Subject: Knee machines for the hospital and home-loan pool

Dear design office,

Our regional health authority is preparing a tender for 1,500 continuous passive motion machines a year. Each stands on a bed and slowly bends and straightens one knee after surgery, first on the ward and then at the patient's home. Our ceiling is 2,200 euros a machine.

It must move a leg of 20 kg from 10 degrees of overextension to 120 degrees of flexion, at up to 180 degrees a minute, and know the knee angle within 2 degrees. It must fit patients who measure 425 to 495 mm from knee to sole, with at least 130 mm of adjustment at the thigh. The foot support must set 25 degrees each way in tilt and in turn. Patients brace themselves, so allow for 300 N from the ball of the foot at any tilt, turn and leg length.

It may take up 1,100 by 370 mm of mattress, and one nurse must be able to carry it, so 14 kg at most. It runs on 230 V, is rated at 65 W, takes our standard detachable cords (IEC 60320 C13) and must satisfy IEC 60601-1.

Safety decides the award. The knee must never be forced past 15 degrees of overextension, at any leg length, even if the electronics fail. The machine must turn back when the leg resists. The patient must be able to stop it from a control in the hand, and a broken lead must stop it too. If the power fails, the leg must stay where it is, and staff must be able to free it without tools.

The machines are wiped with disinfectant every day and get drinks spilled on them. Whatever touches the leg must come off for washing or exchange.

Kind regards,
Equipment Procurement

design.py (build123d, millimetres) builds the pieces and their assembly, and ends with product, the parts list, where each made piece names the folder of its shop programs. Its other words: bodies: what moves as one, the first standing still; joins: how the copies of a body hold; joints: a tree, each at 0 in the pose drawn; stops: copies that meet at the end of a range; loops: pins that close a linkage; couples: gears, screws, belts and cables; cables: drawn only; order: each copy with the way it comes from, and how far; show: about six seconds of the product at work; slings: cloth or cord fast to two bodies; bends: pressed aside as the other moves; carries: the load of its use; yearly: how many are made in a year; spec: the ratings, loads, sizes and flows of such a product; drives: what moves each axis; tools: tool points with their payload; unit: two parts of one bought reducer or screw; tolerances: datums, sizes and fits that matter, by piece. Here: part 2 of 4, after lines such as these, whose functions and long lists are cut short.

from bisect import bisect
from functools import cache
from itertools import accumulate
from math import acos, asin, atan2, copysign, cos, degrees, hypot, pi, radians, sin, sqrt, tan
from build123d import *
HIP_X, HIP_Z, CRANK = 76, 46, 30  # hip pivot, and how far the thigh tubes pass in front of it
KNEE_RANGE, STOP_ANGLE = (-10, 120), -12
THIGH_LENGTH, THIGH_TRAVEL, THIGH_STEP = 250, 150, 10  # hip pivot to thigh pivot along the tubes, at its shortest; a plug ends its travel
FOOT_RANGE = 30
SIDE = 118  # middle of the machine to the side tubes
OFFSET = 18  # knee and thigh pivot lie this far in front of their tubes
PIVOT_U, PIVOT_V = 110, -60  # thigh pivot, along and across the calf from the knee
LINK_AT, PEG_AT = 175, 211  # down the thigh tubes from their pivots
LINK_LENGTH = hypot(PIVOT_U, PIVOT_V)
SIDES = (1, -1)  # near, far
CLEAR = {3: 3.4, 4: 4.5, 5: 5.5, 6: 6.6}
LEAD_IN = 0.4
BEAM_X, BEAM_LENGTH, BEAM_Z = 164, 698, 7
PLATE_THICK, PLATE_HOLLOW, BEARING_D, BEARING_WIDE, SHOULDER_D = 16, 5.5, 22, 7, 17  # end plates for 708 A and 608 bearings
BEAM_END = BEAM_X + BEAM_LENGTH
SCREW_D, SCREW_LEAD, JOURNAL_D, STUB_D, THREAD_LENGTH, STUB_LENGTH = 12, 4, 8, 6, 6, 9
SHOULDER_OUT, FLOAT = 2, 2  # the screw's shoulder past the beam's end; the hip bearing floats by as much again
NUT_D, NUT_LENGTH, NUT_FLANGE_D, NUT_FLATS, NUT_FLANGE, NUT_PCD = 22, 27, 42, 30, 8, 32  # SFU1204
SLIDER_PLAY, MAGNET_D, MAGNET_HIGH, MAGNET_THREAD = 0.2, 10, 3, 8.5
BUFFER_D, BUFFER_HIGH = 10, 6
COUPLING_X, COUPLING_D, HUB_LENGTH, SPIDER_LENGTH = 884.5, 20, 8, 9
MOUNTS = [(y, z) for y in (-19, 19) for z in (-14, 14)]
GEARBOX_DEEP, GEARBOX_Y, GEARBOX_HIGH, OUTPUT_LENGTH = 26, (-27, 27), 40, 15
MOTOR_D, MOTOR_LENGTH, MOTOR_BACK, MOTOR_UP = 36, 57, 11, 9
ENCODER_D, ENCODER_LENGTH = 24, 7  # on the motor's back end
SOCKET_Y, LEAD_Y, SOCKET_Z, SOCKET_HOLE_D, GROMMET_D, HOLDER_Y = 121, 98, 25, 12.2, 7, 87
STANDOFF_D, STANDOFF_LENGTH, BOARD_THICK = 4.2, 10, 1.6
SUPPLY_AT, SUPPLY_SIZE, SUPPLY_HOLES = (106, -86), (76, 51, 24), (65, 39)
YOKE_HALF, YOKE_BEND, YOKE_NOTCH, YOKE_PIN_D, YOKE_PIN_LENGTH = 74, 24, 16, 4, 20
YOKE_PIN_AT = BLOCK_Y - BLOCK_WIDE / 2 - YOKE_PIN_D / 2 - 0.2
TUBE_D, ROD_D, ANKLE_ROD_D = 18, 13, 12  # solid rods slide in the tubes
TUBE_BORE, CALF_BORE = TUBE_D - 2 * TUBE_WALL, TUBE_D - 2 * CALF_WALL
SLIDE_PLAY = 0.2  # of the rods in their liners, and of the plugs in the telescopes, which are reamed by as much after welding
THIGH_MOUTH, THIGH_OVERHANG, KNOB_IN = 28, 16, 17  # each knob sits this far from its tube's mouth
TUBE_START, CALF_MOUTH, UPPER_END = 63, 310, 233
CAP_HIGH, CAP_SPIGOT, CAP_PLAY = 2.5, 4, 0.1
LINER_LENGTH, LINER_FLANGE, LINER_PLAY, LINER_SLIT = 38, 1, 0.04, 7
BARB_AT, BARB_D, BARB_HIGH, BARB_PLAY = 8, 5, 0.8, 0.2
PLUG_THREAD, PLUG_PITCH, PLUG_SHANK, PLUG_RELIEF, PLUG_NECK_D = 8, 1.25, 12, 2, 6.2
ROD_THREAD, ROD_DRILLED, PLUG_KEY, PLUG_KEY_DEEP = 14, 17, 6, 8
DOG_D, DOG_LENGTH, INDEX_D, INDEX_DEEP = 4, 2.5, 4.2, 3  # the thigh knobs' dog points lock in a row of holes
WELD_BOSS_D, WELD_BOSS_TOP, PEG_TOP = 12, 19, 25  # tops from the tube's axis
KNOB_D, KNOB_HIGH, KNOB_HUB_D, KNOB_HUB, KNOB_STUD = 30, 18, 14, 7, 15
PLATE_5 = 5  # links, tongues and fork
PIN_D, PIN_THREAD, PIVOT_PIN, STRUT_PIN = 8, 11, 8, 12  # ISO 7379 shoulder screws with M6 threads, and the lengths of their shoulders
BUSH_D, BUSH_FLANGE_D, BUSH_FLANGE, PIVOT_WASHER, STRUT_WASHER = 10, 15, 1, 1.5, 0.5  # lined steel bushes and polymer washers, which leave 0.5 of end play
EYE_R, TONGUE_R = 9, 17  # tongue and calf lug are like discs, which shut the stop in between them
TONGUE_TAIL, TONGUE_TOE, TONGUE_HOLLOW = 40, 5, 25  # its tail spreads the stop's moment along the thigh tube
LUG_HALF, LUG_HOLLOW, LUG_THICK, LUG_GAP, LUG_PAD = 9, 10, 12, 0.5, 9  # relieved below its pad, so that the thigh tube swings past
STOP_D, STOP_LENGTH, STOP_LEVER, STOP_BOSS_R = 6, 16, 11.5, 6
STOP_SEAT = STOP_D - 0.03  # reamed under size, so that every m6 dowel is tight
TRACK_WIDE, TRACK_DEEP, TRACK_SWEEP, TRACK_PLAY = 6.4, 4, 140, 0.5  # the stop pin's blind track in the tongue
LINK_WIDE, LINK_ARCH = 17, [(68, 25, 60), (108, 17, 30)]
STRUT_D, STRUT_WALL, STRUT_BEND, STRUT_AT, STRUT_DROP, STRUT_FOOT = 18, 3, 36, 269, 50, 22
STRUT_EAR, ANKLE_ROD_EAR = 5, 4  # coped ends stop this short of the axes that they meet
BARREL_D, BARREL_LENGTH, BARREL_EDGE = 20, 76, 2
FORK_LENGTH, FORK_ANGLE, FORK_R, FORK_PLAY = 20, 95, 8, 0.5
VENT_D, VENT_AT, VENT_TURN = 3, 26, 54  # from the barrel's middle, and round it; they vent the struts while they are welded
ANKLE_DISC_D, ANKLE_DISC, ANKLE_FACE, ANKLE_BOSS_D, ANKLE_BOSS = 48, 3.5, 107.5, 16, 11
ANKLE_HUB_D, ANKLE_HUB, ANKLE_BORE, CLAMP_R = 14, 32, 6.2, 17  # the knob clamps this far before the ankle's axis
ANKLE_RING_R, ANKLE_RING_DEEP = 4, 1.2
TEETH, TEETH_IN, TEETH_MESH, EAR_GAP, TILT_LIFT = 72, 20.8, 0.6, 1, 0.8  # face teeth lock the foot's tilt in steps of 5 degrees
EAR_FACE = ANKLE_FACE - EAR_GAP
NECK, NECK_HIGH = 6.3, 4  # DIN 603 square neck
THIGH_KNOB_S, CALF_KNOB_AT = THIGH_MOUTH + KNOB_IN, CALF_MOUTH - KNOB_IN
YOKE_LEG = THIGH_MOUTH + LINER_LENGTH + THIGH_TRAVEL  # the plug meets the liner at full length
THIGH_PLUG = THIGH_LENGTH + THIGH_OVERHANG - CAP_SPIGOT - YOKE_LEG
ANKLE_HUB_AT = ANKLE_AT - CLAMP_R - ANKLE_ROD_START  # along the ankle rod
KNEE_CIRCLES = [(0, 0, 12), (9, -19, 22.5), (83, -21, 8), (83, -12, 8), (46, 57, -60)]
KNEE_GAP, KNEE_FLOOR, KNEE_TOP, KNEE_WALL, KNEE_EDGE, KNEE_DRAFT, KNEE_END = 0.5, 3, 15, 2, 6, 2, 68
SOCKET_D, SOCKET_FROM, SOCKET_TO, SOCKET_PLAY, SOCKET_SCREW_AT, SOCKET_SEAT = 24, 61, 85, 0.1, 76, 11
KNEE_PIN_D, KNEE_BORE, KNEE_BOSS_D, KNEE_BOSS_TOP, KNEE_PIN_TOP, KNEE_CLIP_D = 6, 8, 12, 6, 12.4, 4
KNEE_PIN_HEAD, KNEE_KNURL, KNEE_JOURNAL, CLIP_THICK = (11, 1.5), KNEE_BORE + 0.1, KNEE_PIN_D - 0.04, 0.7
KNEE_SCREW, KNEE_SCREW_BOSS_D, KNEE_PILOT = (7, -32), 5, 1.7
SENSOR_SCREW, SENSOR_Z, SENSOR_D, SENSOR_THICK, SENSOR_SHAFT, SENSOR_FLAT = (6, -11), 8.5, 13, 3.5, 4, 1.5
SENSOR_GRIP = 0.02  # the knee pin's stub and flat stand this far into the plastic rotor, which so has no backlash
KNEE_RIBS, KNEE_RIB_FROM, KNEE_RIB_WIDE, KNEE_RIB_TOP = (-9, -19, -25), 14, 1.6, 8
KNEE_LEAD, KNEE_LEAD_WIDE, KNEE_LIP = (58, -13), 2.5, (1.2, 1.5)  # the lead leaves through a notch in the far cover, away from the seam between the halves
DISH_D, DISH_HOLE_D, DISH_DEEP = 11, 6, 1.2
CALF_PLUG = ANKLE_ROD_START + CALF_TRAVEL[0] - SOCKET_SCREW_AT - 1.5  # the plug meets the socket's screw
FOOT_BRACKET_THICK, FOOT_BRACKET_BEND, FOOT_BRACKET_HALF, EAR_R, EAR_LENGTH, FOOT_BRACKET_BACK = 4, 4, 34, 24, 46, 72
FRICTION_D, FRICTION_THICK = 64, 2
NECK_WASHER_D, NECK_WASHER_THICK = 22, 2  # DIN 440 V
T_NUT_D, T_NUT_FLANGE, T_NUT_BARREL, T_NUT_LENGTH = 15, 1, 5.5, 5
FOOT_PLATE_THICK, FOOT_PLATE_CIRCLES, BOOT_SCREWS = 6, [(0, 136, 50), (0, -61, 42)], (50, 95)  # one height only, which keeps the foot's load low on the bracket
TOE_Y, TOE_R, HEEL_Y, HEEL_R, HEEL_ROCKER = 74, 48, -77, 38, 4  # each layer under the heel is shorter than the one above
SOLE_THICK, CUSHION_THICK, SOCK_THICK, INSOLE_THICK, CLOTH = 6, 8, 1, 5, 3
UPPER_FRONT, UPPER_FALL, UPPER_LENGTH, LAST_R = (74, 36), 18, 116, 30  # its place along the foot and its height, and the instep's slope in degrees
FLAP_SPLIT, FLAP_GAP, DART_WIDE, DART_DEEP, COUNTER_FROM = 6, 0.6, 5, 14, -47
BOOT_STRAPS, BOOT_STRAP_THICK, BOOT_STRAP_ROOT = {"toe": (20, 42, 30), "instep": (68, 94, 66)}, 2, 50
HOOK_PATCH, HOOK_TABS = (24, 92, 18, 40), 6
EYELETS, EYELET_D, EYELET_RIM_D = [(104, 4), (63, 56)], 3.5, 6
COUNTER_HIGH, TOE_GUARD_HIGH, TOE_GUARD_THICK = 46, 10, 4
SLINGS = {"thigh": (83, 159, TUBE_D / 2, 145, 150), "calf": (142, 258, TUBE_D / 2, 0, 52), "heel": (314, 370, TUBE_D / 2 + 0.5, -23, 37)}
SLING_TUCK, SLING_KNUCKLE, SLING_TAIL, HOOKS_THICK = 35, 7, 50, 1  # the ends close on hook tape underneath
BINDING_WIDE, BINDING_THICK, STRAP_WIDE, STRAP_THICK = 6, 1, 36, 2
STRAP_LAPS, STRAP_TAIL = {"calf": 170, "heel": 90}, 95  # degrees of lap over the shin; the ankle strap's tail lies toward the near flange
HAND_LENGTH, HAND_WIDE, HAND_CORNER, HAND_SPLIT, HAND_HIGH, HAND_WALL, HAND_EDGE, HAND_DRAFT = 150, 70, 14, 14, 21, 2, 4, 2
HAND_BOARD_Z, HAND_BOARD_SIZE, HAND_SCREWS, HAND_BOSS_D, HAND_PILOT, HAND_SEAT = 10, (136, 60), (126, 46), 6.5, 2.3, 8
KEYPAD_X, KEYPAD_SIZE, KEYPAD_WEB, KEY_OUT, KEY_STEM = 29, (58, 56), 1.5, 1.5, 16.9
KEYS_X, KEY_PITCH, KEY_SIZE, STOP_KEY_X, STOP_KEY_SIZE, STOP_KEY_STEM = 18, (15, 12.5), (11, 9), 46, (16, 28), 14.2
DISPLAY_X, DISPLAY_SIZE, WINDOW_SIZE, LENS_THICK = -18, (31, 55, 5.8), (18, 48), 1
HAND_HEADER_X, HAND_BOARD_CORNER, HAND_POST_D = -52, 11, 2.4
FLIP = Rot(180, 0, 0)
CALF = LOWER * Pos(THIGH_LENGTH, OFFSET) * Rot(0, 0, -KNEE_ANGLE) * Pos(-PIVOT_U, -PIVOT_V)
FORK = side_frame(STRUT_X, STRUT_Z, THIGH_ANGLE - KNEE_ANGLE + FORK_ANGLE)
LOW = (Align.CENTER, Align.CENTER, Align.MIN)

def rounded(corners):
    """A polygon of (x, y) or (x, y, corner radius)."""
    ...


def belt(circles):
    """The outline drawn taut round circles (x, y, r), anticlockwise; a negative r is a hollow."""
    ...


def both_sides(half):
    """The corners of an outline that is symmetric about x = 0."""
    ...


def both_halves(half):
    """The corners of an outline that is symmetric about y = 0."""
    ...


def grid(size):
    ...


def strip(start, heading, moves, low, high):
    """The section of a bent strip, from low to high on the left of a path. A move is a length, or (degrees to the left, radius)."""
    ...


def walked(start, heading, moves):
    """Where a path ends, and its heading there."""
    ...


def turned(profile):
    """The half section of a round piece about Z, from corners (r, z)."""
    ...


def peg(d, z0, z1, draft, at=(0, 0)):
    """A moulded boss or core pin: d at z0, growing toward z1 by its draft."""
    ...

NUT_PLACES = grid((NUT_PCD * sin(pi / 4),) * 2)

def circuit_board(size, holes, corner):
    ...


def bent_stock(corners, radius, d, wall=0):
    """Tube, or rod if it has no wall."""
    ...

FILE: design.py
def plug_seat(end):
    """The tapped hole for a guide plug, in the end of a rod that looks along this plane's Z."""
    return [Solid.make_cylinder(d / 2, deep, end.offset(-deep)) for d, deep in ((PLUG_THREAD, ROD_THREAD), (PLUG_THREAD - PLUG_PITCH, ROD_DRILLED))]


YOKE_ENDS = [(YOKE_LEG, CRANK, s * SIDE) for s in SIDES]
YOKE_CORNERS = [YOKE_ENDS[0], (0, CRANK, SIDE), (0, 0, YOKE_HALF), (0, 0, -YOKE_HALF), (0, CRANK, -SIDE), YOKE_ENDS[1]]
INDEX_HOLES = [Plane((THIGH_KNOB_S + x, CRANK, s * (SIDE + ROD_D / 2)), z_dir=(0, 0, s)) for s in SIDES for x in range(0, THIGH_TRAVEL + 1, THIGH_STEP)]


def make_yoke():
    with BuildPart() as yoke:
        add(bent_stock(YOKE_CORNERS, YOKE_BEND, ROD_D))
        for end in YOKE_ENDS:
            add(plug_seat(Plane(end, z_dir=(1, 0, 0))), mode=Mode.SUBTRACT)
        with Locations([Plane.XZ.shift_origin((0, 0, s * YOKE_PIN_AT)) for s in SIDES]):
            Hole(YOKE_PIN_D / 2, ROD_D)
        with Locations(INDEX_HOLES):
            Hole(INDEX_D / 2, INDEX_DEEP)
    return yoke.part


def straight_tube(length, holes, socket=False, bore=TUBE_BORE):
    """Along Z, with holes (place, diameter, degrees from +X) in its wall. The screw of a knee's socket is tapped through both walls."""
    with BuildPart() as tube:
        with BuildSketch():
            Circle(TUBE_D / 2)
            Circle(bore / 2, mode=Mode.SUBTRACT)
        extrude(amount=length)
        for z, hole, turn in holes:
            with Locations(Rot(0, 0, turn) * Pos(0, 0, z) * Rot(0, 90, 0)):
                Cylinder(hole / 2, TUBE_D, align=LOW, mode=Mode.SUBTRACT)
        if socket:
            with Locations(Plane((0, 0, SOCKET_SCREW_AT - TUBE_START), z_dir=(1, 0, 0))):
                Hole(3 / 2)
    return tube.part


THIGH_TUBE, UPPER_TUBE, CALF_TUBE = THIGH_LENGTH + THIGH_OVERHANG - THIGH_MOUTH, UPPER_END - TUBE_START, CALF_MOUTH - TUBE_START
THIGH_HOLES = [(KNOB_IN, CLEAR[6], 0), (THIGH_LENGTH - LINK_AT - THIGH_MOUTH, CLEAR[6], 0), (BARB_AT, BARB_D + BARB_PLAY, 180)]
UPPER_HOLES = [(LINK_AT - TUBE_START, CLEAR[6], 180)]  # under each boss, so that it is tapped right through
CALF_HOLES = [(CALF_TUBE - KNOB_IN, CLEAR[6], 0), (CALF_TUBE - BARB_AT, BARB_D + BARB_PLAY, 180)]


def make_thigh_tube():
    return straight_tube(THIGH_TUBE, THIGH_HOLES, bore=TUBE_BORE + SLIDE_PLAY)


def make_upper_tube():
    return straight_tube(UPPER_TUBE, UPPER_HOLES, socket=True)


def make_calf_tube():
    return straight_tube(CALF_TUBE, CALF_HOLES, socket=True, bore=CALF_BORE + SLIDE_PLAY)


BARREL_PROFILE = [(0, BARREL_LENGTH / 2), (BARREL_D / 2, BARREL_LENGTH / 2, BARREL_EDGE), (BARREL_D / 2, -BARREL_LENGTH / 2, BARREL_EDGE), (0, -BARREL_LENGTH / 2)]
VENTS = [Plane(Rot(0, 0, VENT_TURN) * Pos(BARREL_D / 2, 0, s * VENT_AT) * Rot(0, 90, 0)) for s in SIDES]


def make_barrel():
    """Solid, since it ties the feet of the struts together against their spread."""
    with BuildPart() as barrel:
        revolve(turned(BARREL_PROFILE))
        with Locations(VENTS):
            Hole(VENT_D / 2)
    return barrel.part


def make_ankle_rod():
    with BuildPart() as rod:
        Cylinder(ANKLE_ROD_D / 2, ANKLE_HUB_AT - ANKLE_ROD_EAR, align=LOW)
        with Locations(Plane((0, 0, ANKLE_HUB_AT), z_dir=(1, 0, 0))):
            Hole(ANKLE_HUB_D / 2, ANKLE_ROD_D)
        add(plug_seat(Plane((0, 0, 0), z_dir=(0, 0, -1))), mode=Mode.SUBTRACT)
    return rod.part


def strut_corners(s):
    """Root, elbow and foot of the strut on side s, from its root, in the calf's directions."""
    foot = (CALF.inverse() * FORK * Pos(FORK_LENGTH, 0, s * STRUT_FOOT)).position - Vector(STRUT_AT, -OFFSET, s * SIDE)
    return [Vector(0, 0, 0), Vector(0, -STRUT_DROP, 0), foot]


def strut_blank(s):
    root, elbow, foot = strut_corners(s)
    return [root + (elbow - root).normalized() * STRUT_EAR, elbow, foot + (elbow - foot).normalized() * STRUT_EAR]


def strut(s):
    root, _, foot = strut_corners(s)
    with BuildPart() as tube:
        add(bent_stock(strut_blank(s), STRUT_BEND, STRUT_D, STRUT_WALL))
        for end, axis, d in ((root, (1, 0, 0), TUBE_D), (foot, (0, 0, 1), BARREL_D)):
            with Locations(Plane(end, z_dir=axis)):
                Hole(d / 2, STRUT_D + 5)
    return tube.part


def make_near_strut():
    return strut(1)


def make_far_strut():
    return strut(-1)


def fork_lug(eye):
    with BuildPart() as lug:
        with BuildSketch():
            SlotCenterPoint((FORK_LENGTH / 2, 0), (0, 0), 2 * FORK_R)
            with Locations((FORK_LENGTH, 0)):
                Circle(BARREL_D / 2, mode=Mode.SUBTRACT)
                Rectangle(2 * STRUT_EAR + 4, BARREL_D, mode=Mode.SUBTRACT)
            Circle(eye / 2, mode=Mode.SUBTRACT)
        extrude(amount=PLATE_5)
    return lug.part


def make_fork_lug():
    return fork_lug(PIN_D)  # H7, reamed after welding


def make_tapped_fork_lug():
    return fork_lug(6)  # tapped in line with the other; the shoulder seats on it


TRACK_END = 90 + TRACK_SWEEP / 2
STOP_AT = Vector(STOP_LEVER, 0).rotate(Axis.Z, TRACK_END + degrees((TRACK_WIDE - STOP_D) / 2 / STOP_LEVER) + STOP_ANGLE)  # on the calf lug, from the pivot


def tongue_outline(side):
    foot = TUBE_D / 2 - OFFSET
    with BuildSketch() as outline:
        Circle(TONGUE_R)
        add(rounded([(0, foot), (side * TONGUE_TAIL, foot), (side * TONGUE_TAIL, foot + TONGUE_TOE, 3), (0, TONGUE_R / 2)][::side]))
        fillet(outline.vertices().filter_by_position(Axis.Y, 0, TONGUE_R / 2), TONGUE_HOLLOW)
        split(bisect_by=Plane((0, foot, 0), z_dir=(0, 1, 0)))
        Circle(BUSH_D / 2, mode=Mode.SUBTRACT)  # H7, reamed after welding
    return outline.face()


def track():
    with BuildSketch() as slot:
        SlotArc(Edge.make_circle(STOP_LEVER, start_angle=TRACK_END - TRACK_SWEEP, end_angle=TRACK_END), TRACK_WIDE)
    return slot.face()


def tongue(side):
    """It stands on the middle of the thigh tube, between two fillets of 1.5. The stop pin lands on the end of its track, out of a finger's reach."""
    with BuildPart() as plate:
        extrude(tongue_outline(side), PLATE_5)
        extrude(Plane.XY.offset(PLATE_5) * track(), -TRACK_DEEP, mode=Mode.SUBTRACT)
    return plate.part


def make_tongue():
    return tongue(1)


def make_far_tongue():
    return tongue(-1)


LUG_TOP = -OFFSET - PIVOT_V + 2
PIVOT_FACE = SIDE - PLATE_5 / 2 - BUSH_FLANGE
LUG_BACK = PIVOT_FACE - LUG_THICK
LUG_PAD_HIGH = SIDE - TUBE_D / 2 - LUG_BACK


def calf_lug_outline():
    with BuildSketch() as outline:
        Circle(TONGUE_R)
        add(rounded(both_sides([(LUG_HALF, 0), (LUG_HALF, LUG_TOP, 2)])))
        fillet(outline.vertices().filter_by_position(Axis.Y, 1, TONGUE_R), LUG_HOLLOW)
    return outline.face()


def lug_boss(side):
    """It carries the pivot screw and the stop pin right up to the tongue."""
    return belt([(0, 0, BUSH_FLANGE_D / 2), (side * STOP_AT.X, STOP_AT.Y, STOP_BOSS_R)])


def calf_lug(side):
    with BuildPart() as lug:
        extrude(calf_lug_outline(), LUG_THICK)
        with BuildSketch(Plane.XY.offset(LUG_THICK)):
            Rectangle(4 * LUG_TOP, 4 * LUG_TOP)
            add(lug_boss(side), mode=Mode.SUBTRACT)
        extrude(amount=LUG_PAD_HIGH - LUG_THICK, mode=Mode.SUBTRACT)
        with BuildSketch(Plane.XY.offset(LUG_PAD_HIGH)):
            Rectangle(2 * LUG_TOP, 2 * (LUG_TOP - LUG_PAD))
            add(lug_boss(side), mode=Mode.SUBTRACT)
        extrude(amount=-LUG_GAP, mode=Mode.SUBTRACT)
        Hole(6 / 2)  # tapped after welding
        with Locations((side * STOP_AT.X, STOP_AT.Y)):
            Hole(STOP_SEAT / 2)
    return lug.part


def make_calf_lug():
    return calf_lug(1)


def make_far_calf_lug():
    return calf_lug(-1)


def make_link():
    half = LINK_WIDE / 2
    hollow, crown = [], []
    corners = [Vector(0, 0), *(Vector(x, y) for x, y, _ in LINK_ARCH), Vector(LINK_LENGTH, 0)]
    for before, here, after, (_, _, radius) in zip(corners, corners[1:], corners[2:], LINK_ARCH):
        back, on = (before - here).normalized(), (after - here).normalized()
        centre = here + (back + on).normalized() * (radius / sin(radians(back.get_angle(on)) / 2))
        hollow.append((centre.X, centre.Y, half - radius))
        crown.append((centre.X, centre.Y, half + radius))
    with BuildPart() as link:
        extrude(belt([(0, 0, half), *hollow, (LINK_LENGTH, 0, half), *crown[::-1]]), PLATE_5)
        with Locations((0, 0), (LINK_LENGTH, 0)):
            Hole(BUSH_D / 2)  # H7
    return link.part


def saddle_boss(top, thread):
    """A tapped boss that sits on a tube along X."""
    with BuildPart() as boss:
        Cylinder(WELD_BOSS_D / 2, top, align=LOW)
        chamfer(boss.edges().sort_by(Axis.Z)[-1], LEAD_IN)
        Cylinder(TUBE_D / 2, 2 * WELD_BOSS_D, rotation=(0, 90, 0), mode=Mode.SUBTRACT)
        Hole(thread / 2)
    return boss.part


def make_weld_boss():
    return saddle_boss(WELD_BOSS_TOP, 6)


def make_stop_peg():
    return saddle_boss(PEG_TOP, 4)


CAP_PROFILE = [(0, CAP_HIGH), (TUBE_D / 2, CAP_HIGH, 2), (TUBE_D / 2, 0), (TUBE_BORE / 2 - CAP_PLAY, 0),
               (TUBE_BORE / 2 - CAP_PLAY, LEAD_IN - CAP_SPIGOT), (TUBE_BORE / 2 - CAP_PLAY - LEAD_IN, -CAP_SPIGOT), (0, -CAP_SPIGOT)]


def make_tube_cap():
    with BuildPart() as cap:
        revolve(turned(CAP_PROFILE))
    return cap.part


def plug_profile(d, length):
    shank = PLUG_THREAD / 2
    return [(0, -PLUG_SHANK), (shank - 1, -PLUG_SHANK), (shank, 1 - PLUG_SHANK), (shank, 0), (d / 2, 0), (d / 2, length - 1), (d / 2 - 1, length), (0, length)]


def guide_plug(d, length):
    with BuildPart() as plug:
        revolve(turned(plug_profile(d, length)))
        add(ring(PLUG_NECK_D, d, -PLUG_RELIEF, 0), mode=Mode.SUBTRACT)
        extrude(hexagon(PLUG_KEY, length), -PLUG_KEY_DEEP, mode=Mode.SUBTRACT)  # it is screwed in through the tube's other end
        with Locations((0, 0, length)):
            Hole(PLUG_KEY / 2, PLUG_KEY_DEEP + 2)
    return plug.part


def make_thigh_plug():
    return guide_plug(TUBE_BORE, THIGH_PLUG)


def make_calf_plug():
    return guide_plug(CALF_BORE, CALF_PLUG)


def liner_barb(radius, rod):
    root = Plane((-rod / 2, 0, BARB_AT), z_dir=(-1, 0, 0))
    with BuildPart() as barb:
        add(root * peg(BARB_D, 0, TUBE_D / 2, -1))
        split(bisect_by=Plane((-radius - BARB_HIGH / 2, 0, BARB_AT), z_dir=(-BARB_D, 0, BARB_HIGH)), keep=Keep.BOTTOM)
    return barb.part


def liner(bore, rod):
    """A C that is squeezed into the tube until its barb snaps into the hole, where the rod then keeps it. The knob's stud passes through its slit."""
    radius = (bore + SLIDE_PLAY - LINER_PLAY) / 2
    with BuildPart() as sleeve:
        revolve(turned([(0, LINER_LENGTH), (radius - 0.3, LINER_LENGTH), (radius, LINER_LENGTH - 0.8), (radius, 0), (TUBE_D / 2, 0), (TUBE_D / 2, -LINER_FLANGE), (0, -LINER_FLANGE)]))
        add(liner_barb(radius, rod))
        Hole((rod + SLIDE_PLAY) / 2)
        extrude(rounded(both_halves([(0, LINER_SLIT / 2 - 0.3), (TUBE_D, LINER_SLIT / 2 + 0.6)])), 2 * LINER_LENGTH, both=True, mode=Mode.SUBTRACT)
    return sleeve.part


def make_liner():
    return liner(TUBE_BORE, ROD_D)


def make_calf_liner():
    return liner(CALF_BORE, ANKLE_ROD_D)


TEETH_OUT = ANKLE_DISC_D / 2


def groove_depth(r):
    """Of a 90 degree groove between two face teeth, under their crests."""
    return TEETH_MESH / 2 + pi * r / TEETH / 2


def face_grooves(crests, first):
    """Radial grooves under the plane of the crests; their roots slope, so that the flanks bear along their whole length."""
    ends = [Wire.make_polygon([(r, 0, -groove_depth(r)), (r, groove_depth(r), 0), (r, -groove_depth(r), 0)]) for r in (TEETH_IN - 1, TEETH_OUT + 1)]
    return [crests * Rot(0, 0, first + 360 * k / TEETH) * Solid.make_loft(ends, ruled=True) for k in range(TEETH)]


TEETH_HIGH, FLANGE_FIRST_GROOVE = EAR_GAP + TEETH_MESH, 180 / TEETH
FLANGE_PROFILE = [(0, ANKLE_BOSS), (ANKLE_BOSS_D / 2, ANKLE_BOSS, 1), (ANKLE_BOSS_D / 2, ANKLE_DISC, 1), (ANKLE_DISC_D / 2, ANKLE_DISC, 1), (ANKLE_DISC_D / 2, 0), (0, 0)]


def make_far_ankle_flange():
    with BuildPart() as flange:
        revolve(turned(FLANGE_PROFILE))
        with Locations((0, 0, ANKLE_DISC + ANKLE_RING_R - ANKLE_RING_DEEP)):
            Torus(CLAMP_R, ANKLE_RING_R, mode=Mode.SUBTRACT)
        Hole(6 / 2)
    return flange.part


def make_ankle_flange():
    with BuildPart() as flange:
        add(make_far_ankle_flange())
        add(ring(2 * TEETH_IN, ANKLE_DISC_D, -TEETH_HIGH, 0))
        add(face_grooves(Pos(0, 0, -TEETH_HIGH) * FLIP, FLANGE_FIRST_GROOVE), mode=Mode.SUBTRACT)
        with Locations((-CLAMP_R, 0)):
            Hole(CLEAR[6] / 2)
    return flange.part


def make_ankle_hub():
    with BuildPart() as hub:
        Cylinder(ANKLE_HUB_D / 2, ANKLE_HUB, align=LOW)
        chamfer(hub.edges().sort_by(Axis.Z)[-1], LEAD_IN)
        Hole(ANKLE_BORE / 2)
    return hub.part


# ================================================================ knee hinge: two like halves a side, each a body and a cover
def knee_plan(inset, z):
    return Plane.XY.offset(z) * belt([(x, y, r - inset) for x, y, r in KNEE_CIRCLES])


def knee_end(inset):
    return Plane((KNEE_END - inset, 0, KNEE_FLOOR), z_dir=(cos(radians(KNEE_DRAFT)), 0, sin(radians(KNEE_DRAFT))))


SOCKET_AXIS = Plane((0, -OFFSET, 0), z_dir=(1, 0, 0))
SOCKET_FLOOR = TUBE_START


def knee_dome(inset):
    with BuildPart() as dome:
        extrude(knee_plan(inset, KNEE_FLOOR), KNEE_TOP - KNEE_FLOOR - inset, taper=KNEE_DRAFT)
        fillet(dome.edges().group_by(Axis.Z)[-1], KNEE_EDGE - inset)
        split(bisect_by=knee_end(inset), keep=Keep.BOTTOM)
    return dome.part


@cache
def knee_cover_skin():
    with BuildPart() as skin:
        add(knee_dome(0))
        with Locations((0, 0, KNEE_TOP)):
            CounterSinkHole(DISH_HOLE_D / 2, DISH_D / 2, KNEE_WALL, 2 * degrees(atan2((DISH_D - DISH_HOLE_D) / 2, DISH_DEEP)))
            with Locations(KNEE_SCREW):
                CounterBoreHole(2.4 / 2, 4.6 / 2, 1, KNEE_WALL)
    return skin.part


@cache
def knee_cover_room(side):
    with BuildPart() as room:
        add(knee_dome(KNEE_WALL))
        with Locations(SOCKET_AXIS.offset(KNEE_END)):
            Cylinder(SOCKET_D / 2 + SOCKET_PLAY, 3 * KNEE_WALL)
        if side < 0:
            with BuildSketch(Plane.XY.offset(KNEE_TOP)):
                SlotCenterPoint((KNEE_END - KNEE_WALL, KNEE_LEAD[1]), KNEE_LEAD, KNEE_LEAD_WIDE)
            extrude(amount=KNEE_FLOOR - KNEE_TOP, taper=-KNEE_DRAFT)
    return room.part


def knee_cover(side):
    with BuildPart() as cover:
        add(knee_cover_skin())
        add(knee_cover_room(side), mode=Mode.SUBTRACT)
        if side < 0:
            mirror(about=Plane.XZ, mode=Mode.REPLACE)
    return cover.part


def make_near_knee_cover():
    return knee_cover(1)


def make_far_knee_cover():
    return knee_cover(-1)


def socket_bore():
    return Solid.make_cylinder(TUBE_D / 2 + SOCKET_PLAY, SOCKET_TO - SOCKET_FLOOR, SOCKET_AXIS.offset(SOCKET_FLOOR))


@cache
def make_near_knee_body():
    lip = KNEE_WALL + SOCKET_PLAY
    with BuildPart() as body:
        extrude(knee_plan(lip, KNEE_FLOOR), KNEE_LIP[1])
        extrude(knee_plan(lip + KNEE_LIP[0], KNEE_FLOOR), KNEE_LIP[1], mode=Mode.SUBTRACT)
        split(bisect_by=SOCKET_AXIS.offset(SOCKET_FROM - 6), keep=Keep.BOTTOM)
        extrude(knee_plan(0, KNEE_GAP), KNEE_FLOOR - KNEE_GAP)
        split(bisect_by=SOCKET_AXIS.offset(KNEE_END), keep=Keep.BOTTOM)
        section = rounded([(SOCKET_FROM - 1, 0), (SOCKET_TO, 0), (SOCKET_TO, SOCKET_D / 2, 1), (SOCKET_FROM, SOCKET_D / 2, 2)])
        revolve(Pos(0, -OFFSET) * Rot(-90, 0, 0) * section, Axis((0, -OFFSET, 0), (1, 0, 0)))
        add(peg(KNEE_BOSS_D, KNEE_BOSS_TOP, KNEE_FLOOR, KNEE_DRAFT))
        for at, top in ((KNEE_SCREW, KNEE_TOP - KNEE_WALL), (SENSOR_SCREW, SENSOR_Z)):
            add(peg(KNEE_SCREW_BOSS_D, top, KNEE_FLOOR, 1, at))
            add(peg(KNEE_PILOT - 0.1, KNEE_FLOOR - 0.5, top, 0.5, at), mode=Mode.SUBTRACT)
        for y in KNEE_RIBS:
            with BuildSketch(Plane.XY.offset(KNEE_FLOOR)):
                SlotCenterPoint(((KNEE_RIB_FROM + SOCKET_FLOOR) / 2, y), (KNEE_RIB_FROM, y), KNEE_RIB_WIDE)
            extrude(amount=KNEE_RIB_TOP - KNEE_FLOOR, taper=1)
        add(socket_bore(), mode=Mode.SUBTRACT)
        Hole(KNEE_BORE / 2)
        with Locations((SOCKET_SCREW_AT, -OFFSET, SOCKET_D / 2)):
            CounterBoreHole(CLEAR[3] / 2, 3.1, SOCKET_D / 2 - SOCKET_SEAT, SOCKET_D)
    return body.part


def make_far_knee_body():
    with BuildPart() as body:
        add(make_near_knee_body())
        mirror(about=Plane.XZ, mode=Mode.REPLACE)
    return body.part


CLIP_Z = KNEE_BOSS_TOP + 0.3
KNEE_PIN_PROFILE = [(0, -KNEE_BOSS_TOP - KNEE_PIN_HEAD[1]), (KNEE_PIN_HEAD[0] / 2, -KNEE_BOSS_TOP - KNEE_PIN_HEAD[1]), (KNEE_PIN_HEAD[0] / 2, -KNEE_BOSS_TOP),
                    (KNEE_KNURL / 2, -KNEE_BOSS_TOP), (KNEE_KNURL / 2, -KNEE_GAP - LEAD_IN), (KNEE_KNURL / 2 - LEAD_IN, -KNEE_GAP), (KNEE_JOURNAL / 2, -KNEE_GAP),
                    (KNEE_JOURNAL / 2, SENSOR_Z - 0.4), (KNEE_JOURNAL / 2 - 0.2, SENSOR_Z - 0.2), (SENSOR_SHAFT / 2 + SENSOR_GRIP, SENSOR_Z - 0.2),
                    (SENSOR_SHAFT / 2 + SENSOR_GRIP, KNEE_PIN_TOP - LEAD_IN), (SENSOR_SHAFT / 2 - LEAD_IN, KNEE_PIN_TOP), (0, KNEE_PIN_TOP)]


def make_knee_pin():
    with BuildPart() as pin:
        revolve(turned(KNEE_PIN_PROFILE))  # knurled where it sits in the thigh half
        add(ring(KNEE_CLIP_D, KNEE_BORE, CLIP_Z, CLIP_Z + CLIP_THICK + 0.05), mode=Mode.SUBTRACT)
        with Locations((SENSOR_FLAT + SENSOR_GRIP, 0, SENSOR_Z - 0.2)):
            Box(KNEE_PIN_D, KNEE_PIN_D, KNEE_PIN_TOP, align=(Align.MIN, Align.CENTER, Align.MIN), mode=Mode.SUBTRACT)  # drives the sensor
    return pin.part


# ================================================================ foot support
EAR_BEND = FOOT_BRACKET_BEND + FOOT_BRACKET_THICK
BEND_LEG = EAR_BEND * tan(radians(45 / 2))
FOOT_BRACKET_SLANT = FOOT_BRACKET_BACK - EAR_LENGTH
FOOT_BRACKET_RUNS = [EAR_R + EAR_LENGTH - BEND_LEG, FOOT_BRACKET_SLANT * sqrt(2) - 2 * BEND_LEG, 2 * (EAR_FACE - FOOT_BRACKET_SLANT - BEND_LEG)]


def ear_outline(length):
    return belt([(0, 0, EAR_R), (EAR_LENGTH - 12, 10 - FOOT_BRACKET_HALF, 10), (length, -FOOT_BRACKET_HALF, 0), (length, FOOT_BRACKET_HALF, 0), (EAR_LENGTH - 12, FOOT_BRACKET_HALF - 10, 10)])


def clamp_slot():
    """The square neck of the clamp bolt meets its ends at the limits of the foot's tilt."""
    half = FOOT_RANGE + degrees(asin(NECK / 2 / (CLAMP_R - NECK / 2 + 1.6)))
    start = Vector(-CLAMP_R, 0).rotate(Axis.Z, -half)
    with BuildSketch() as slot:
        add(strip((start.X, start.Y), -90 - half, [(2 * half, CLAMP_R)], -CLEAR[6] / 2, CLEAR[6] / 2))
        fillet(slot.vertices(), 1)
    return slot.face()


def make_foot_bracket():
    ear, slant, back = FOOT_BRACKET_RUNS
    bend = (45, EAR_BEND)
    plan = strip((-EAR_R, -EAR_FACE), 0, [ear, bend, slant, bend, back, bend, slant, bend, ear], 0, FOOT_BRACKET_THICK)
    with BuildPart() as bracket:
        extrude(Plane.XZ * plan, FOOT_BRACKET_HALF, both=True)
        extrude(ear_outline(FOOT_BRACKET_BACK + 1), SIDE, both=True, mode=Mode.INTERSECT)
        extrude(clamp_slot(), SIDE, mode=Mode.SUBTRACT)  # in the near ear
        add(face_grooves(Pos(0, 0, EAR_FACE), 0), mode=Mode.SUBTRACT)
        Hole(BUSH_D / 2)  # H7
        with Locations(Plane.YZ):
            Hole(CLEAR[6] / 2)
    return bracket.part


def neck_hole():
    half = NECK / 2 + 0.15
    return rounded([(x, y, 1.6) for x, y in both_sides([(half, -half), (half, half)])])

def make_foot_plate():
    with BuildPart() as plate:
        extrude(belt(FOOT_PLATE_CIRCLES), FOOT_PLATE_THICK)
        extrude(neck_hole(), FOOT_PLATE_THICK, mode=Mode.SUBTRACT)
        with Locations([(0, y) for y in BOOT_SCREWS]):
            Hole(CLEAR[4] / 2)
    return plate.part


def make_friction_washer():
    with BuildPart() as washer:
        Cylinder(FRICTION_D / 2, FRICTION_THICK, align=LOW)
        Hole(CLEAR[6] / 2)
    return washer.part


FOOT_TAPER = asin((TOE_R - HEEL_R) / (TOE_Y - HEEL_Y))


def boot_layer(thick, inset=0, rocker=0, holes=0):
    with BuildPart() as layer:
        extrude(belt([(0, TOE_Y, TOE_R - inset), (0, HEEL_Y + rocker, HEEL_R - inset)]), thick)
        if holes:
            with Locations([(0, y) for y in BOOT_SCREWS]):
                Hole(holes / 2)
    return layer.part


def make_boot_sole():
    """Two thumb screws hold it from behind the plate, so the boot comes off for washing or for another size."""
    with BuildPart() as sole:
        add(boot_layer(SOLE_THICK, rocker=2 * HEEL_ROCKER, holes=T_NUT_BARREL))
        Hole(NECK_WASHER_D / 2 + 1)  # round the head of the foot bolt
    return sole.part


def make_boot_cushion():
    return boot_layer(CUSHION_THICK, rocker=HEEL_ROCKER, holes=T_NUT_D + 1)


def make_boot_sock():
    """Flaps and counter are sewn round its edge, and it is glued to the cushion all over."""
    return boot_layer(SOCK_THICK)


def make_insole():
    return boot_layer(INSOLE_THICK, inset=CLOTH + 0.5)


INSTEP = Plane((0, UPPER_FRONT[0], UPPER_FRONT[1] - CLOTH), x_dir=(1, 0, 0), z_dir=(0, sin(radians(UPPER_FALL)), cos(radians(UPPER_FALL))))
FLANK = Plane(((HEEL_R - CLOTH) / cos(FOOT_TAPER), HEEL_Y, 0), z_dir=(cos(FOOT_TAPER), -sin(FOOT_TAPER), 0))
LAST_BEND, HEELWARD = INSTEP.z_dir.get_angle(FLANK.z_dir), FLANK.z_dir.cross(INSTEP.z_dir)
LAST_ARC, LAST_AXIS = radians(LAST_BEND) * LAST_R, INSTEP.offset(-LAST_R).intersect(FLANK.offset(-LAST_R))
LAST_EDGE = Plane(Plane(INSTEP.origin, z_dir=HEELWARD).intersect(LAST_AXIS), x_dir=INSTEP.z_dir.cross(HEELWARD), z_dir=HEELWARD)  # on the axis of the last's round edge


def round_last(start, end, lift):
    """The moves over the last's top, round its edge and down its side, at this height above it."""
    arc = min(end, LAST_ARC) - max(start, 0)
    return [max(-start, 0), (-degrees(max(arc, 0) / LAST_R), LAST_R + lift), max(end - LAST_ARC, 0)]


def half_layer(lift, thick, front, back, start, end, out=0):
    """Cloth on the near half of the last; out lifts it over the hook tape."""
    place, heading = walked((out + min(start, 0), LAST_R + lift), 0, round_last(0, max(start, 0), lift))
    with BuildPart() as cloth:
        extrude(LAST_EDGE.offset(front) * strip(place, heading, round_last(start, end, lift), 0, thick), back - front)
        split(bisect_by=Plane.YZ)
        split(bisect_by=Plane.XY)
    return cloth.part


def on_flap(back, way):
    (x, y), heading = walked((0, LAST_R + CLOTH), 0, round_last(0, way, CLOTH))
    return LAST_EDGE.location * Pos(x, y, back) * Rot(0, 0, heading) * Rot(-90, 0, 0)


@cache
def vamp():
    """The two flaps as one, with their darts."""
    with BuildPart() as cloth:
        add(half_layer(0, CLOTH, 0, UPPER_LENGTH, -TOE_R, 3 * LAST_ARC))
        split(bisect_by=Plane((HEEL_R, COUNTER_FROM, 0), z_dir=(sin(FOOT_TAPER), cos(FOOT_TAPER), 0)))
        dart = rounded([(FLAP_SPLIT - DART_WIDE / 2, 1), (FLAP_SPLIT, -DART_DEEP), (FLAP_SPLIT + DART_WIDE / 2, 1)])
        extrude(INSTEP * dart, 2 * CLOTH, both=True, mode=Mode.SUBTRACT)
        mirror(about=Plane.YZ)
    return cloth.part


def make_boot_upper():
    """The far flap."""
    with BuildPart() as flap:
        add(vamp())
        split(bisect_by=Plane.YZ.offset(FLAP_SPLIT - FLAP_GAP / 2), keep=Keep.BOTTOM)
    return flap.part


def make_boot_flap():
    with BuildPart() as flap:
        add(vamp())
        split(bisect_by=Plane.YZ.offset(FLAP_SPLIT + FLAP_GAP / 2))
        with Locations([on_flap(*at) for at in EYELETS]):
            Hole(EYELET_D / 2, 2 * CLOTH)
    return flap.part


def boot_strap(name):
    """Sewn to the far flap; its free end closes on the near flap's hook tape."""
    front, back, end = BOOT_STRAPS[name]
    with BuildPart() as strap:
        add(half_layer(CLOTH, BOOT_STRAP_THICK, front, back, -TOE_R, BOOT_STRAP_ROOT))
        mirror(about=Plane.YZ, mode=Mode.REPLACE)
        add(half_layer(CLOTH, BOOT_STRAP_THICK, front, back, -TOE_R, end, HOOKS_THICK))
    return strap.part


def make_toe_strap():
    return boot_strap("toe")


def make_instep_strap():
    return boot_strap("instep")


def make_hook_patch():
    front, back, start, end = HOOK_PATCH
    with BuildPart() as patch:
        add(half_layer(CLOTH, HOOKS_THICK, front, back, start, end))
        for span in ((front, BOOT_STRAPS["toe"][1]), (BOOT_STRAPS["instep"][0], back)):
            add(half_layer(CLOTH, HOOKS_THICK, *span, HOOK_TABS, start))  # under the straps
    return patch.part


# Bands are (start, heading, moves, thickness, width): a strip standing on the XY plane.
def heel_counter():
    side = (COUNTER_FROM - 0.3 - HEEL_Y + HEEL_R * sin(FOOT_TAPER)) / cos(FOOT_TAPER)
    start = (-HEEL_R * cos(FOOT_TAPER) - side * sin(FOOT_TAPER), COUNTER_FROM - 0.3)
    return start, degrees(FOOT_TAPER) - 90, [side, (180 - 2 * degrees(FOOT_TAPER), HEEL_R), side], CLOTH, COUNTER_HIGH


def toe_guard():
    radius = TOE_R - CLOTH - 0.5
    return (radius, TOE_Y - 4), 90, [4, (180, radius), 4], TOE_GUARD_THICK, TOE_GUARD_HIGH


def sling_moves(name):
    """The underside of a sling from the middle of its hollow to one end: up to the tube, round it, and back against itself."""
    _, _, tube, centre, hollow = SLINGS[name]
    web = sqrt(SIDE**2 + centre**2 - (hollow + CLOTH + tube) ** 2)
    rise = degrees(atan2(-centre, SIDE) + atan2(hollow + CLOTH + tube, web))
    tuck = radians(SLING_TUCK)
    back = (tube * (1 + cos(tuck)) - SLING_KNUCKLE * (1 - cos(tuck)) - HOOKS_THICK) / sin(tuck)
    return [(rise, hollow + CLOTH), web, (-180 - SLING_TUCK, tube), back, (SLING_TUCK, SLING_KNUCKLE), SLING_TAIL]


def sling(name):
    start, end, _, centre, hollow = SLINGS[name]
    (rise, radius), *rest = sling_moves(name)
    (x, y), heading = walked((0, centre - hollow - CLOTH), 0, sling_moves(name))
    return (-x, y), -heading, [*rest[::-1], (2 * rise, radius), *rest], CLOTH, end - start


def binding(name):
    """The tape along a sling's edge lies on its upper face."""
    (x, y), heading, moves, _, _ = sling(name)
    start = (x - CLOTH * sin(radians(heading)), y + CLOTH * cos(radians(heading)))
    return start, heading, [(m[0], m[1] - copysign(CLOTH, m[0])) if isinstance(m, tuple) else m for m in moves], BINDING_THICK, BINDING_WIDE


def sling_hooks(name):
    """Hook tape on a sling's tail, under its web."""
    start, heading, _, _, wide = sling(name)
    return walked(start, heading - 90, [HOOKS_THICK])[0], heading, [SLING_TAIL], HOOKS_THICK, wide


STRAP_STEP = (STRAP_THICK + HOOKS_THICK) / 2


def leg_strap(name):
    """A spiral, from its inner end over the leg, through the sling's hollow, and over itself."""
    _, _, _, centre, hollow = SLINGS[name]
    tail = [STRAP_TAIL] if name == "heel" else []
    return (hollow - 2 * STRAP_STEP, centre), 90, [(180, hollow - STRAP_STEP), (180, hollow), (STRAP_LAPS[name], hollow + STRAP_STEP), *tail], STRAP_THICK, STRAP_WIDE


def strap_hooks(name):
    _, _, _, centre, hollow = SLINGS[name]
    return (hollow - STRAP_THICK, centre), 90, [(STRAP_LAPS[name], hollow + STRAP_STEP - STRAP_THICK)], HOOKS_THICK, STRAP_WIDE


def band(start, heading, moves, thick, wide):
    with BuildPart() as cloth:
        extrude(strip(start, heading, moves, 0, thick), wide)
    return cloth.part


def make_heel_counter():
    return band(*heel_counter())


def make_toe_guard():
    return band(*toe_guard())


def make_thigh_sling():
    return band(*sling("thigh"))


def make_calf_sling():
    return band(*sling("calf"))


def make_heel_sling():
    return band(*sling("heel"))


def make_thigh_binding():
    return band(*binding("thigh"))


def make_calf_binding():
    return band(*binding("calf"))


def make_heel_binding():
    return band(*binding("heel"))


def make_thigh_hook_tape():
    return band(*sling_hooks("thigh"))


def make_calf_hook_tape():
    return band(*sling_hooks("calf"))


def make_heel_hook_tape():
    return band(*sling_hooks("heel"))


def make_calf_strap_hooks():
    return band(*strap_hooks("calf"))


def make_ankle_strap_hooks():
    return band(*strap_hooks("heel"))


def make_calf_strap():
    return band(*leg_strap("calf"))


def make_ankle_strap():
    return band(*leg_strap("heel"))


# ================================================================ hand control
KEYS = [(KEYS_X + i * KEY_PITCH[0] / 2, (j - 1.5) * KEY_PITCH[1]) for i in (-1, 1) for j in range(4)]
KEY_ROWS = [(KEYS, KEY_SIZE, KEY_STEM), ([(STOP_KEY_X, 0)], STOP_KEY_SIZE, STOP_KEY_STEM)]  # the stop key is a bar by itself
HAND_BOARD_TOP, HAND_CEILING = HAND_BOARD_Z + BOARD_THICK, HAND_HIGH - HAND_WALL
HAND_GROMMET = Plane((-HAND_LENGTH / 2, 0, HAND_SPLIT), z_dir=(-1, 0, 0))


def hand_block(inset, to):
    """The hand control's form from its seam to the height to."""
    with BuildPart() as block:
        with BuildSketch(Plane.XY.offset(HAND_SPLIT)):
            RectangleRounded(HAND_LENGTH - 2 * inset, HAND_WIDE - 2 * inset, HAND_CORNER - inset)
        extrude(amount=abs(to - HAND_SPLIT) - inset, dir=(0, 0, to - HAND_SPLIT), taper=HAND_DRAFT)
        fillet(block.edges().group_by(Axis.Z)[0 if to < HAND_SPLIT else -1], HAND_EDGE - inset)
    return block.part


def hand_grommet_hole():
    return Solid.make_cylinder(GROMMET_D / 2, 2 * HAND_WALL, HAND_GROMMET.offset(-1.5 * HAND_WALL))


@cache
def hand_base_skin():
    with BuildPart() as skin:
        add(hand_block(0, 0))
        for at in grid(HAND_SCREWS):
            add(peg(HAND_BOSS_D, HAND_SEAT, 0, 1, at), mode=Mode.SUBTRACT)
        with Locations(grid(HAND_SCREWS)):
            Cylinder(3.2 / 2, HAND_BOARD_Z, align=LOW, mode=Mode.SUBTRACT)
    return skin.part


@cache
def hand_base_room():
    with BuildPart() as room:
        add(hand_block(HAND_WALL, 0))
        add([peg(HAND_BOSS_D + 3, HAND_BOARD_Z, 0, 1, at) for at in grid(HAND_SCREWS)], mode=Mode.SUBTRACT)
        add([peg(HAND_POST_D, HAND_BOARD_Z, 0, 1, (KEYS_X, s * KEY_PITCH[1])) for s in SIDES], mode=Mode.SUBTRACT)  # under the keys
        add(hand_grommet_hole())
    return room.part


def make_hand_base():
    with BuildPart() as base:
        add(hand_base_skin())
        add(hand_base_room(), mode=Mode.SUBTRACT)
    return base.part


@cache
def hand_top_skin():
    with BuildPart() as skin:
        add(hand_block(0, HAND_HIGH))
        with BuildSketch(Plane.XY.offset(HAND_CEILING)):
            for places, size, _ in KEY_ROWS:
                with Locations(places):
                    RectangleRounded(size[0] + 0.8, size[1] + 0.8, 3.4)
            with Locations((DISPLAY_X, 0)):
                RectangleRounded(*WINDOW_SIZE, 2)
        extrude(amount=HAND_WALL, mode=Mode.SUBTRACT)
    return skin.part


@cache
def hand_top_room():
    with BuildPart() as room:
        add(hand_block(HAND_WALL, HAND_HIGH))
        add(hand_grommet_hole())
    return room.part


def hand_top_bosses():
    return [peg(HAND_BOSS_D - 0.5, HAND_BOARD_TOP, HAND_CEILING, 1, at) - peg(HAND_PILOT, HAND_BOARD_TOP, HAND_CEILING, -0.5, at) for at in grid(HAND_SCREWS)]


def make_hand_top():
    with BuildPart() as top:
        add(hand_top_skin())
        add(hand_top_room(), mode=Mode.SUBTRACT)
        add(hand_top_bosses())
    return top.part


def make_keypad():
    web = HAND_CEILING - KEYPAD_WEB
    with BuildPart() as keypad:
        with BuildSketch(Plane.XY.offset(HAND_BOARD_TOP)):
            with Locations((KEYPAD_X, 0)):
                RectangleRounded(*KEYPAD_SIZE, 4)
        extrude(amount=HAND_CEILING - HAND_BOARD_TOP)
        with BuildSketch(Plane.XY.offset(HAND_BOARD_TOP)):
            with Locations((KEYPAD_X, 0)):
                RectangleRounded(KEYPAD_SIZE[0] - 4, KEYPAD_SIZE[1] - 4, 2)
        extrude(amount=web - HAND_BOARD_TOP, mode=Mode.SUBTRACT)
        with BuildSketch(Plane.XY.offset(HAND_CEILING)):
            for places, size, _ in KEY_ROWS:
                with Locations(places):
                    RectangleRounded(*size, 3)
        extrude(amount=HAND_WALL + KEY_OUT)
        fillet(keypad.edges().group_by(Axis.Z)[-1], 1)
        add([peg(4, stem, web, 3, at) for places, _, stem in KEY_ROWS for at in places])
    return keypad.part


def make_lens():
    with BuildPart() as lens:
        with BuildSketch():
            RectangleRounded(WINDOW_SIZE[0] + 8, WINDOW_SIZE[1] + 8, 2)
        extrude(amount=LENS_THICK)
    return lens.part


def make_hand_board():
    return circuit_board(HAND_BOARD_SIZE, HAND_SCREWS, HAND_BOARD_CORNER)


# ================================================================ standard parts and bought units
def ring(bore, outside, z0, z1):
    with BuildPart() as part:
        revolve(turned([(bore / 2, z0), (outside / 2, z0), (outside / 2, z1), (bore / 2, z1)]))
    return part.part


def hexagon(flats, z):
    return Plane.XY.offset(z) * rounded([(flats / sqrt(3) * cos(k * pi / 3), flats / sqrt(3) * sin(k * pi / 3)) for k in range(6)])


def screw(d, length, head, high, key, dome=False):
    """A screw with a hexagon socket of size key, or with a cross recess."""
    crown = [(head / 2, 0.15 * high), (0.45 * head, 0.4 * high), (0.35 * head, 0.72 * high), (0.25 * head, high)] if dome else [(head / 2, 0.9 * high), (0.45 * head, high)]
    with BuildPart() as part:
        revolve(turned([(0, -length), (0.38 * d, -length), (d / 2, 0.12 * d - length), (d / 2, 0), (head / 2, 0), *crown, (0, high)]))
        if key:
            extrude(hexagon(key, high), -0.55 * high, mode=Mode.SUBTRACT)
        else:
            with Locations((0, 0, high), Pos(0, 0, high) * Rot(0, 0, 90)):
                Box(0.45 * head, 0.11 * head, high, mode=Mode.SUBTRACT)
    return part.part


def cap_screw(d, length):
    return screw(d, length, {4: 7, 5: 8.5}[d], d, d - 1)


def button_screw(d, length):
    return screw(d, length, 1.9 * d, 0.55 * d, {3: 2, 4: 2.5}[d], dome=True)


def pan_screw(d, length):
    return screw(d, length, 1.88 * d, 0.8 * d, 0, dome=True)


def sunk_screw(length):
    """ISO 10642 M3; the origin is on top of its head."""
    with BuildPart() as part:
        revolve(turned([(0, -length), (1.2, -length), (1.5, 0.3 - length), (1.5, -1.86), (3.36, 0), (0, 0)]))
        extrude(hexagon(2, 0), -1.1, mode=Mode.SUBTRACT)
    return part.part


def ring_magnet():
    with BuildPart() as part:
        Cylinder(MAGNET_D / 2, MAGNET_HIGH, align=LOW)
        with Locations((0, 0, MAGNET_HIGH)):
            CounterSinkHole(CLEAR[3] / 2, 3.36, counter_sink_angle=90)
    return part.part


def nut(d, flats, high, insert=0):
    with BuildPart() as part:
        revolve(turned([(d / 2, 0), (flats / 2, 0), (0.58 * flats, 0.06 * flats), (0.58 * flats, high - 0.06 * flats), (flats / 2, high), (d / 2, high)]))
        extrude(hexagon(flats, 0), high, mode=Mode.INTERSECT)
        if insert:
            revolve(turned([(d / 2, high), (0.47 * flats, high), (0.4 * flats, high + insert), (d / 2, high + insert)]))
    return part.part


def shoulder_screw(length):
    """The origin is under the head."""
    with BuildPart() as part:
        end = -length - PIN_THREAD
        revolve(turned([(0, end), (2.5, end), (3, end + 0.5), (3, -length), (PIN_D / 2 - 0.015, -length), (PIN_D / 2 - 0.015, 0), (6.5, 0), (6.5, 5.5, 1.5), (0, 5.5)]))
        extrude(hexagon(4, 5.5), -3, mode=Mode.SUBTRACT)
    return part.part


def flanged_bush(bore, outside, length, flange_d):
    """The flange lies under z = 0."""
    with BuildPart() as part:
        revolve(turned([(bore / 2, -BUSH_FLANGE), (flange_d / 2, -BUSH_FLANGE), (flange_d / 2, 0), (outside / 2, 0), (outside / 2, length - 0.3), (outside / 2 - 0.3, length), (bore / 2, length)]))
    return part.part


def carriage_bolt(length):
    """DIN 603 M6."""
    with BuildPart() as part:
        revolve(turned([(0, -length), (2.4, -length), (3, 0.6 - length), (3, 0), (8, 0), (8, 0.8), (6, 2.3), (3, 3.2), (0, 3.4)]))
        extrude(rounded([(x, y, 1.6) for x, y in both_sides([(NECK / 2, -NECK / 2), (NECK / 2, NECK / 2)])]), -NECK_HIGH)
    return part.part


def neck_washer():
    with BuildPart() as washer:
        Cylinder(NECK_WASHER_D / 2, NECK_WASHER_THICK, align=LOW)
        extrude(neck_hole(), NECK_WASHER_THICK, mode=Mode.SUBTRACT)
    return washer.part


def star_knob(stud, dog=0):
    """With an M6 stud, which may end in a dog point, or else with an M6 insert."""
    with BuildPart() as knob:
        with BuildSketch(Plane.XY.offset(KNOB_HUB)) as star:
            Circle(KNOB_D / 2)
            with PolarLocations(0.72 * KNOB_D, 4, 45):
                Circle(KNOB_D / 3, mode=Mode.SUBTRACT)
            fillet(star.vertices(), 3)
        extrude(amount=KNOB_HIGH - KNOB_HUB)
        fillet(knob.edges().filter_by(Axis.Z, reverse=True), 2)
        Cylinder(KNOB_HUB_D / 2, KNOB_HUB, align=LOW)
        if stud:
            Cylinder(3, stud, align=(Align.CENTER, Align.CENTER, Align.MAX))
        else:
            Cylinder(3, KNOB_HIGH - 3, align=LOW, mode=Mode.SUBTRACT)
        if dog:
            revolve(turned([(0, -stud - dog), (DOG_D / 2 - 0.3, -stud - dog), (DOG_D / 2, 0.3 - stud - dog), (DOG_D / 2, -stud), (0, -stud)]))
    return knob.part


def stud_buffer():
    with BuildPart() as part:
        revolve(turned([(0, -6), (2, -6), (2, 0), (BUFFER_D / 2, 0), (BUFFER_D / 2, BUFFER_HIGH, 2), (0, BUFFER_HIGH)]))
    return part.part


def rubber_foot(high):
    with BuildPart() as part:
        revolve(turned([(0, -high), (10 - 0.4 * high, -high), (10, 0), (0, 0)]))
    return part.part


def spool(bore, waist, outside, grip, lip, tail=0):
    """A rubber grommet in a wall from z = -grip to 0; with a tail, it is a cable's strain relief."""
    outer = [(outside / 2, lip), *([(bore / 2 + 1.5, lip), (bore / 2 + 0.6, lip + tail)] if tail else []), (bore / 2, lip + tail)]
    with BuildPart() as part:
        revolve(turned([(bore / 2, -grip - lip), (outside / 2, -grip - lip), (outside / 2, -grip), (waist / 2, -grip), (waist / 2, 0), (outside / 2, 0), *outer]))
    return part.part


def e_clip():
    with BuildPart() as part:
        add(ring(KNEE_CLIP_D, 9, 0, CLIP_THICK))
        Box(5, 3.3, 2, align=(Align.MIN, Align.CENTER, Align.CENTER), mode=Mode.SUBTRACT)
    return part.part


HIP_SHOULDER, MOTOR_SHOULDER = BEAM_X - SHOULDER_OUT - FLOAT, BEAM_END + SHOULDER_OUT
SCREW_LENGTH = MOTOR_SHOULDER - HIP_SHOULDER
MOTOR_THREAD = SCREW_LENGTH + 2 * BEARING_WIDE


def ball_screw():
    """Rolled, with its ends turned by its maker; z = 0 at the hip shoulder."""
    end = MOTOR_THREAD + THREAD_LENGTH
    with BuildPart() as part:
        revolve(turned([(0, -BEARING_WIDE - THREAD_LENGTH), (JOURNAL_D / 2, -BEARING_WIDE - THREAD_LENGTH), (JOURNAL_D / 2, 0), (SCREW_D / 2, 0), (SCREW_D / 2, SCREW_LENGTH),
                        (JOURNAL_D / 2, SCREW_LENGTH), (JOURNAL_D / 2, end), (STUB_D / 2, end), (STUB_D / 2, end + STUB_LENGTH - 1), (0, end + STUB_LENGTH - 1)]))
        with Locations((-STUB_D + 0.5, 0, end + STUB_LENGTH)):
            Box(STUB_D, STUB_D, 2 * STUB_LENGTH - 2, mode=Mode.SUBTRACT)
    return part.part


def ball_nut():
    with BuildPart() as part:
        with BuildSketch():
            Circle(NUT_FLANGE_D / 2)
            Rectangle(NUT_FLATS, NUT_FLANGE_D, mode=Mode.INTERSECT)
            with Locations(NUT_PLACES):
                Circle(CLEAR[4] / 2, mode=Mode.SUBTRACT)
        extrude(amount=-NUT_FLANGE)
        Cylinder(NUT_D / 2, NUT_LENGTH, align=LOW)
        Hole(SCREW_D / 2 + 0.1)
    return part.part


def jaws(starts, width, z0, z1):
    """Sectors of the coupling's ring."""
    section = turned([(4.5, z0), (COUPLING_D / 2, z0), (COUPLING_D / 2, z1), (4.5, z1)])
    return [Solid.revolve(Rot(0, 0, start) * section, width, Axis.Z) for start in starts]


def coupling_hub(bore):
    with BuildPart() as hub:
        add(ring(bore, COUPLING_D, 0, HUB_LENGTH))
        add(jaws((-22.5, 157.5) if bore == STUB_D else (67.5, 247.5), 45, HUB_LENGTH, HUB_LENGTH + SPIDER_LENGTH - 1))
        with Locations(Plane((0, 0, HUB_LENGTH / 2), z_dir=(-1, 0, 0))):
            Cylinder(1.5, COUPLING_D, align=LOW, mode=Mode.SUBTRACT)
    return hub.part


def coupling_spider():
    with BuildPart() as spider:
        add(ring(5, 9, 0.5, SPIDER_LENGTH - 0.5))
        add(jaws((22.5, 112.5, 202.5, 292.5), 45, 0.5, SPIDER_LENGTH - 0.5))
    return spider.part


def gearmotor():
    """The origin is on the gearbox's face, at the output."""
    with BuildPart() as motor:
        with Locations((0, GEARBOX_Y[0], 0)):
            Box(GEARBOX_DEEP, GEARBOX_Y[1] - GEARBOX_Y[0], GEARBOX_HIGH, align=(Align.MIN, Align.MIN, Align.CENTER))
        fillet(motor.edges().filter_by(Axis.X), 3)
        with Locations(Plane((MOTOR_BACK, GEARBOX_Y[1], MOTOR_UP), z_dir=(0, 1, 0))):
            Cylinder(MOTOR_D / 2, MOTOR_LENGTH, align=LOW)
            Cylinder(ENCODER_D / 2, MOTOR_LENGTH + ENCODER_LENGTH, align=LOW)
        with Locations(Plane.YZ):
            Cylinder(4.05, GEARBOX_DEEP - 4, align=LOW, mode=Mode.SUBTRACT)
            with Locations(MOUNTS):
                Cylinder(1.5, 8, align=LOW, mode=Mode.SUBTRACT)
    return motor.part


def output_shaft():
    with BuildPart() as shaft:
        with Locations((0, 0, -OUTPUT_LENGTH)):
            Cylinder(4, OUTPUT_LENGTH + GEARBOX_DEEP - 4.1, align=LOW)
        with Locations((-7.5, 0, -OUTPUT_LENGTH)):
            Box(8, 8, 24, mode=Mode.SUBTRACT)
    return shaft.part


def power_supply():
    length, wide, high = SUPPLY_SIZE
    with BuildPart() as supply:
        add(circuit_board((length, wide), SUPPLY_HOLES, 1))
        with Locations((0, 0, BOARD_THICK)):
            with Locations((4, 0)):
                Box(24, 26, high - 5, align=LOW)
            with Locations((-17, 8)):
                Cylinder(8, high - 4, align=LOW)
            with Locations((23, -7), (23, 7)):
                Cylinder(5, 16, align=LOW)
            with Locations((-17, -10)):
                Box(14, 12, 15, align=LOW)
            with Locations((0, -21), (0, 21)):
                Box(44, 3, high - 4, align=LOW)
            with Locations((4 - length / 2, 0), (length / 2 - 4, 0)):
                Box(7, 16, 10, align=LOW)
    return supply.part
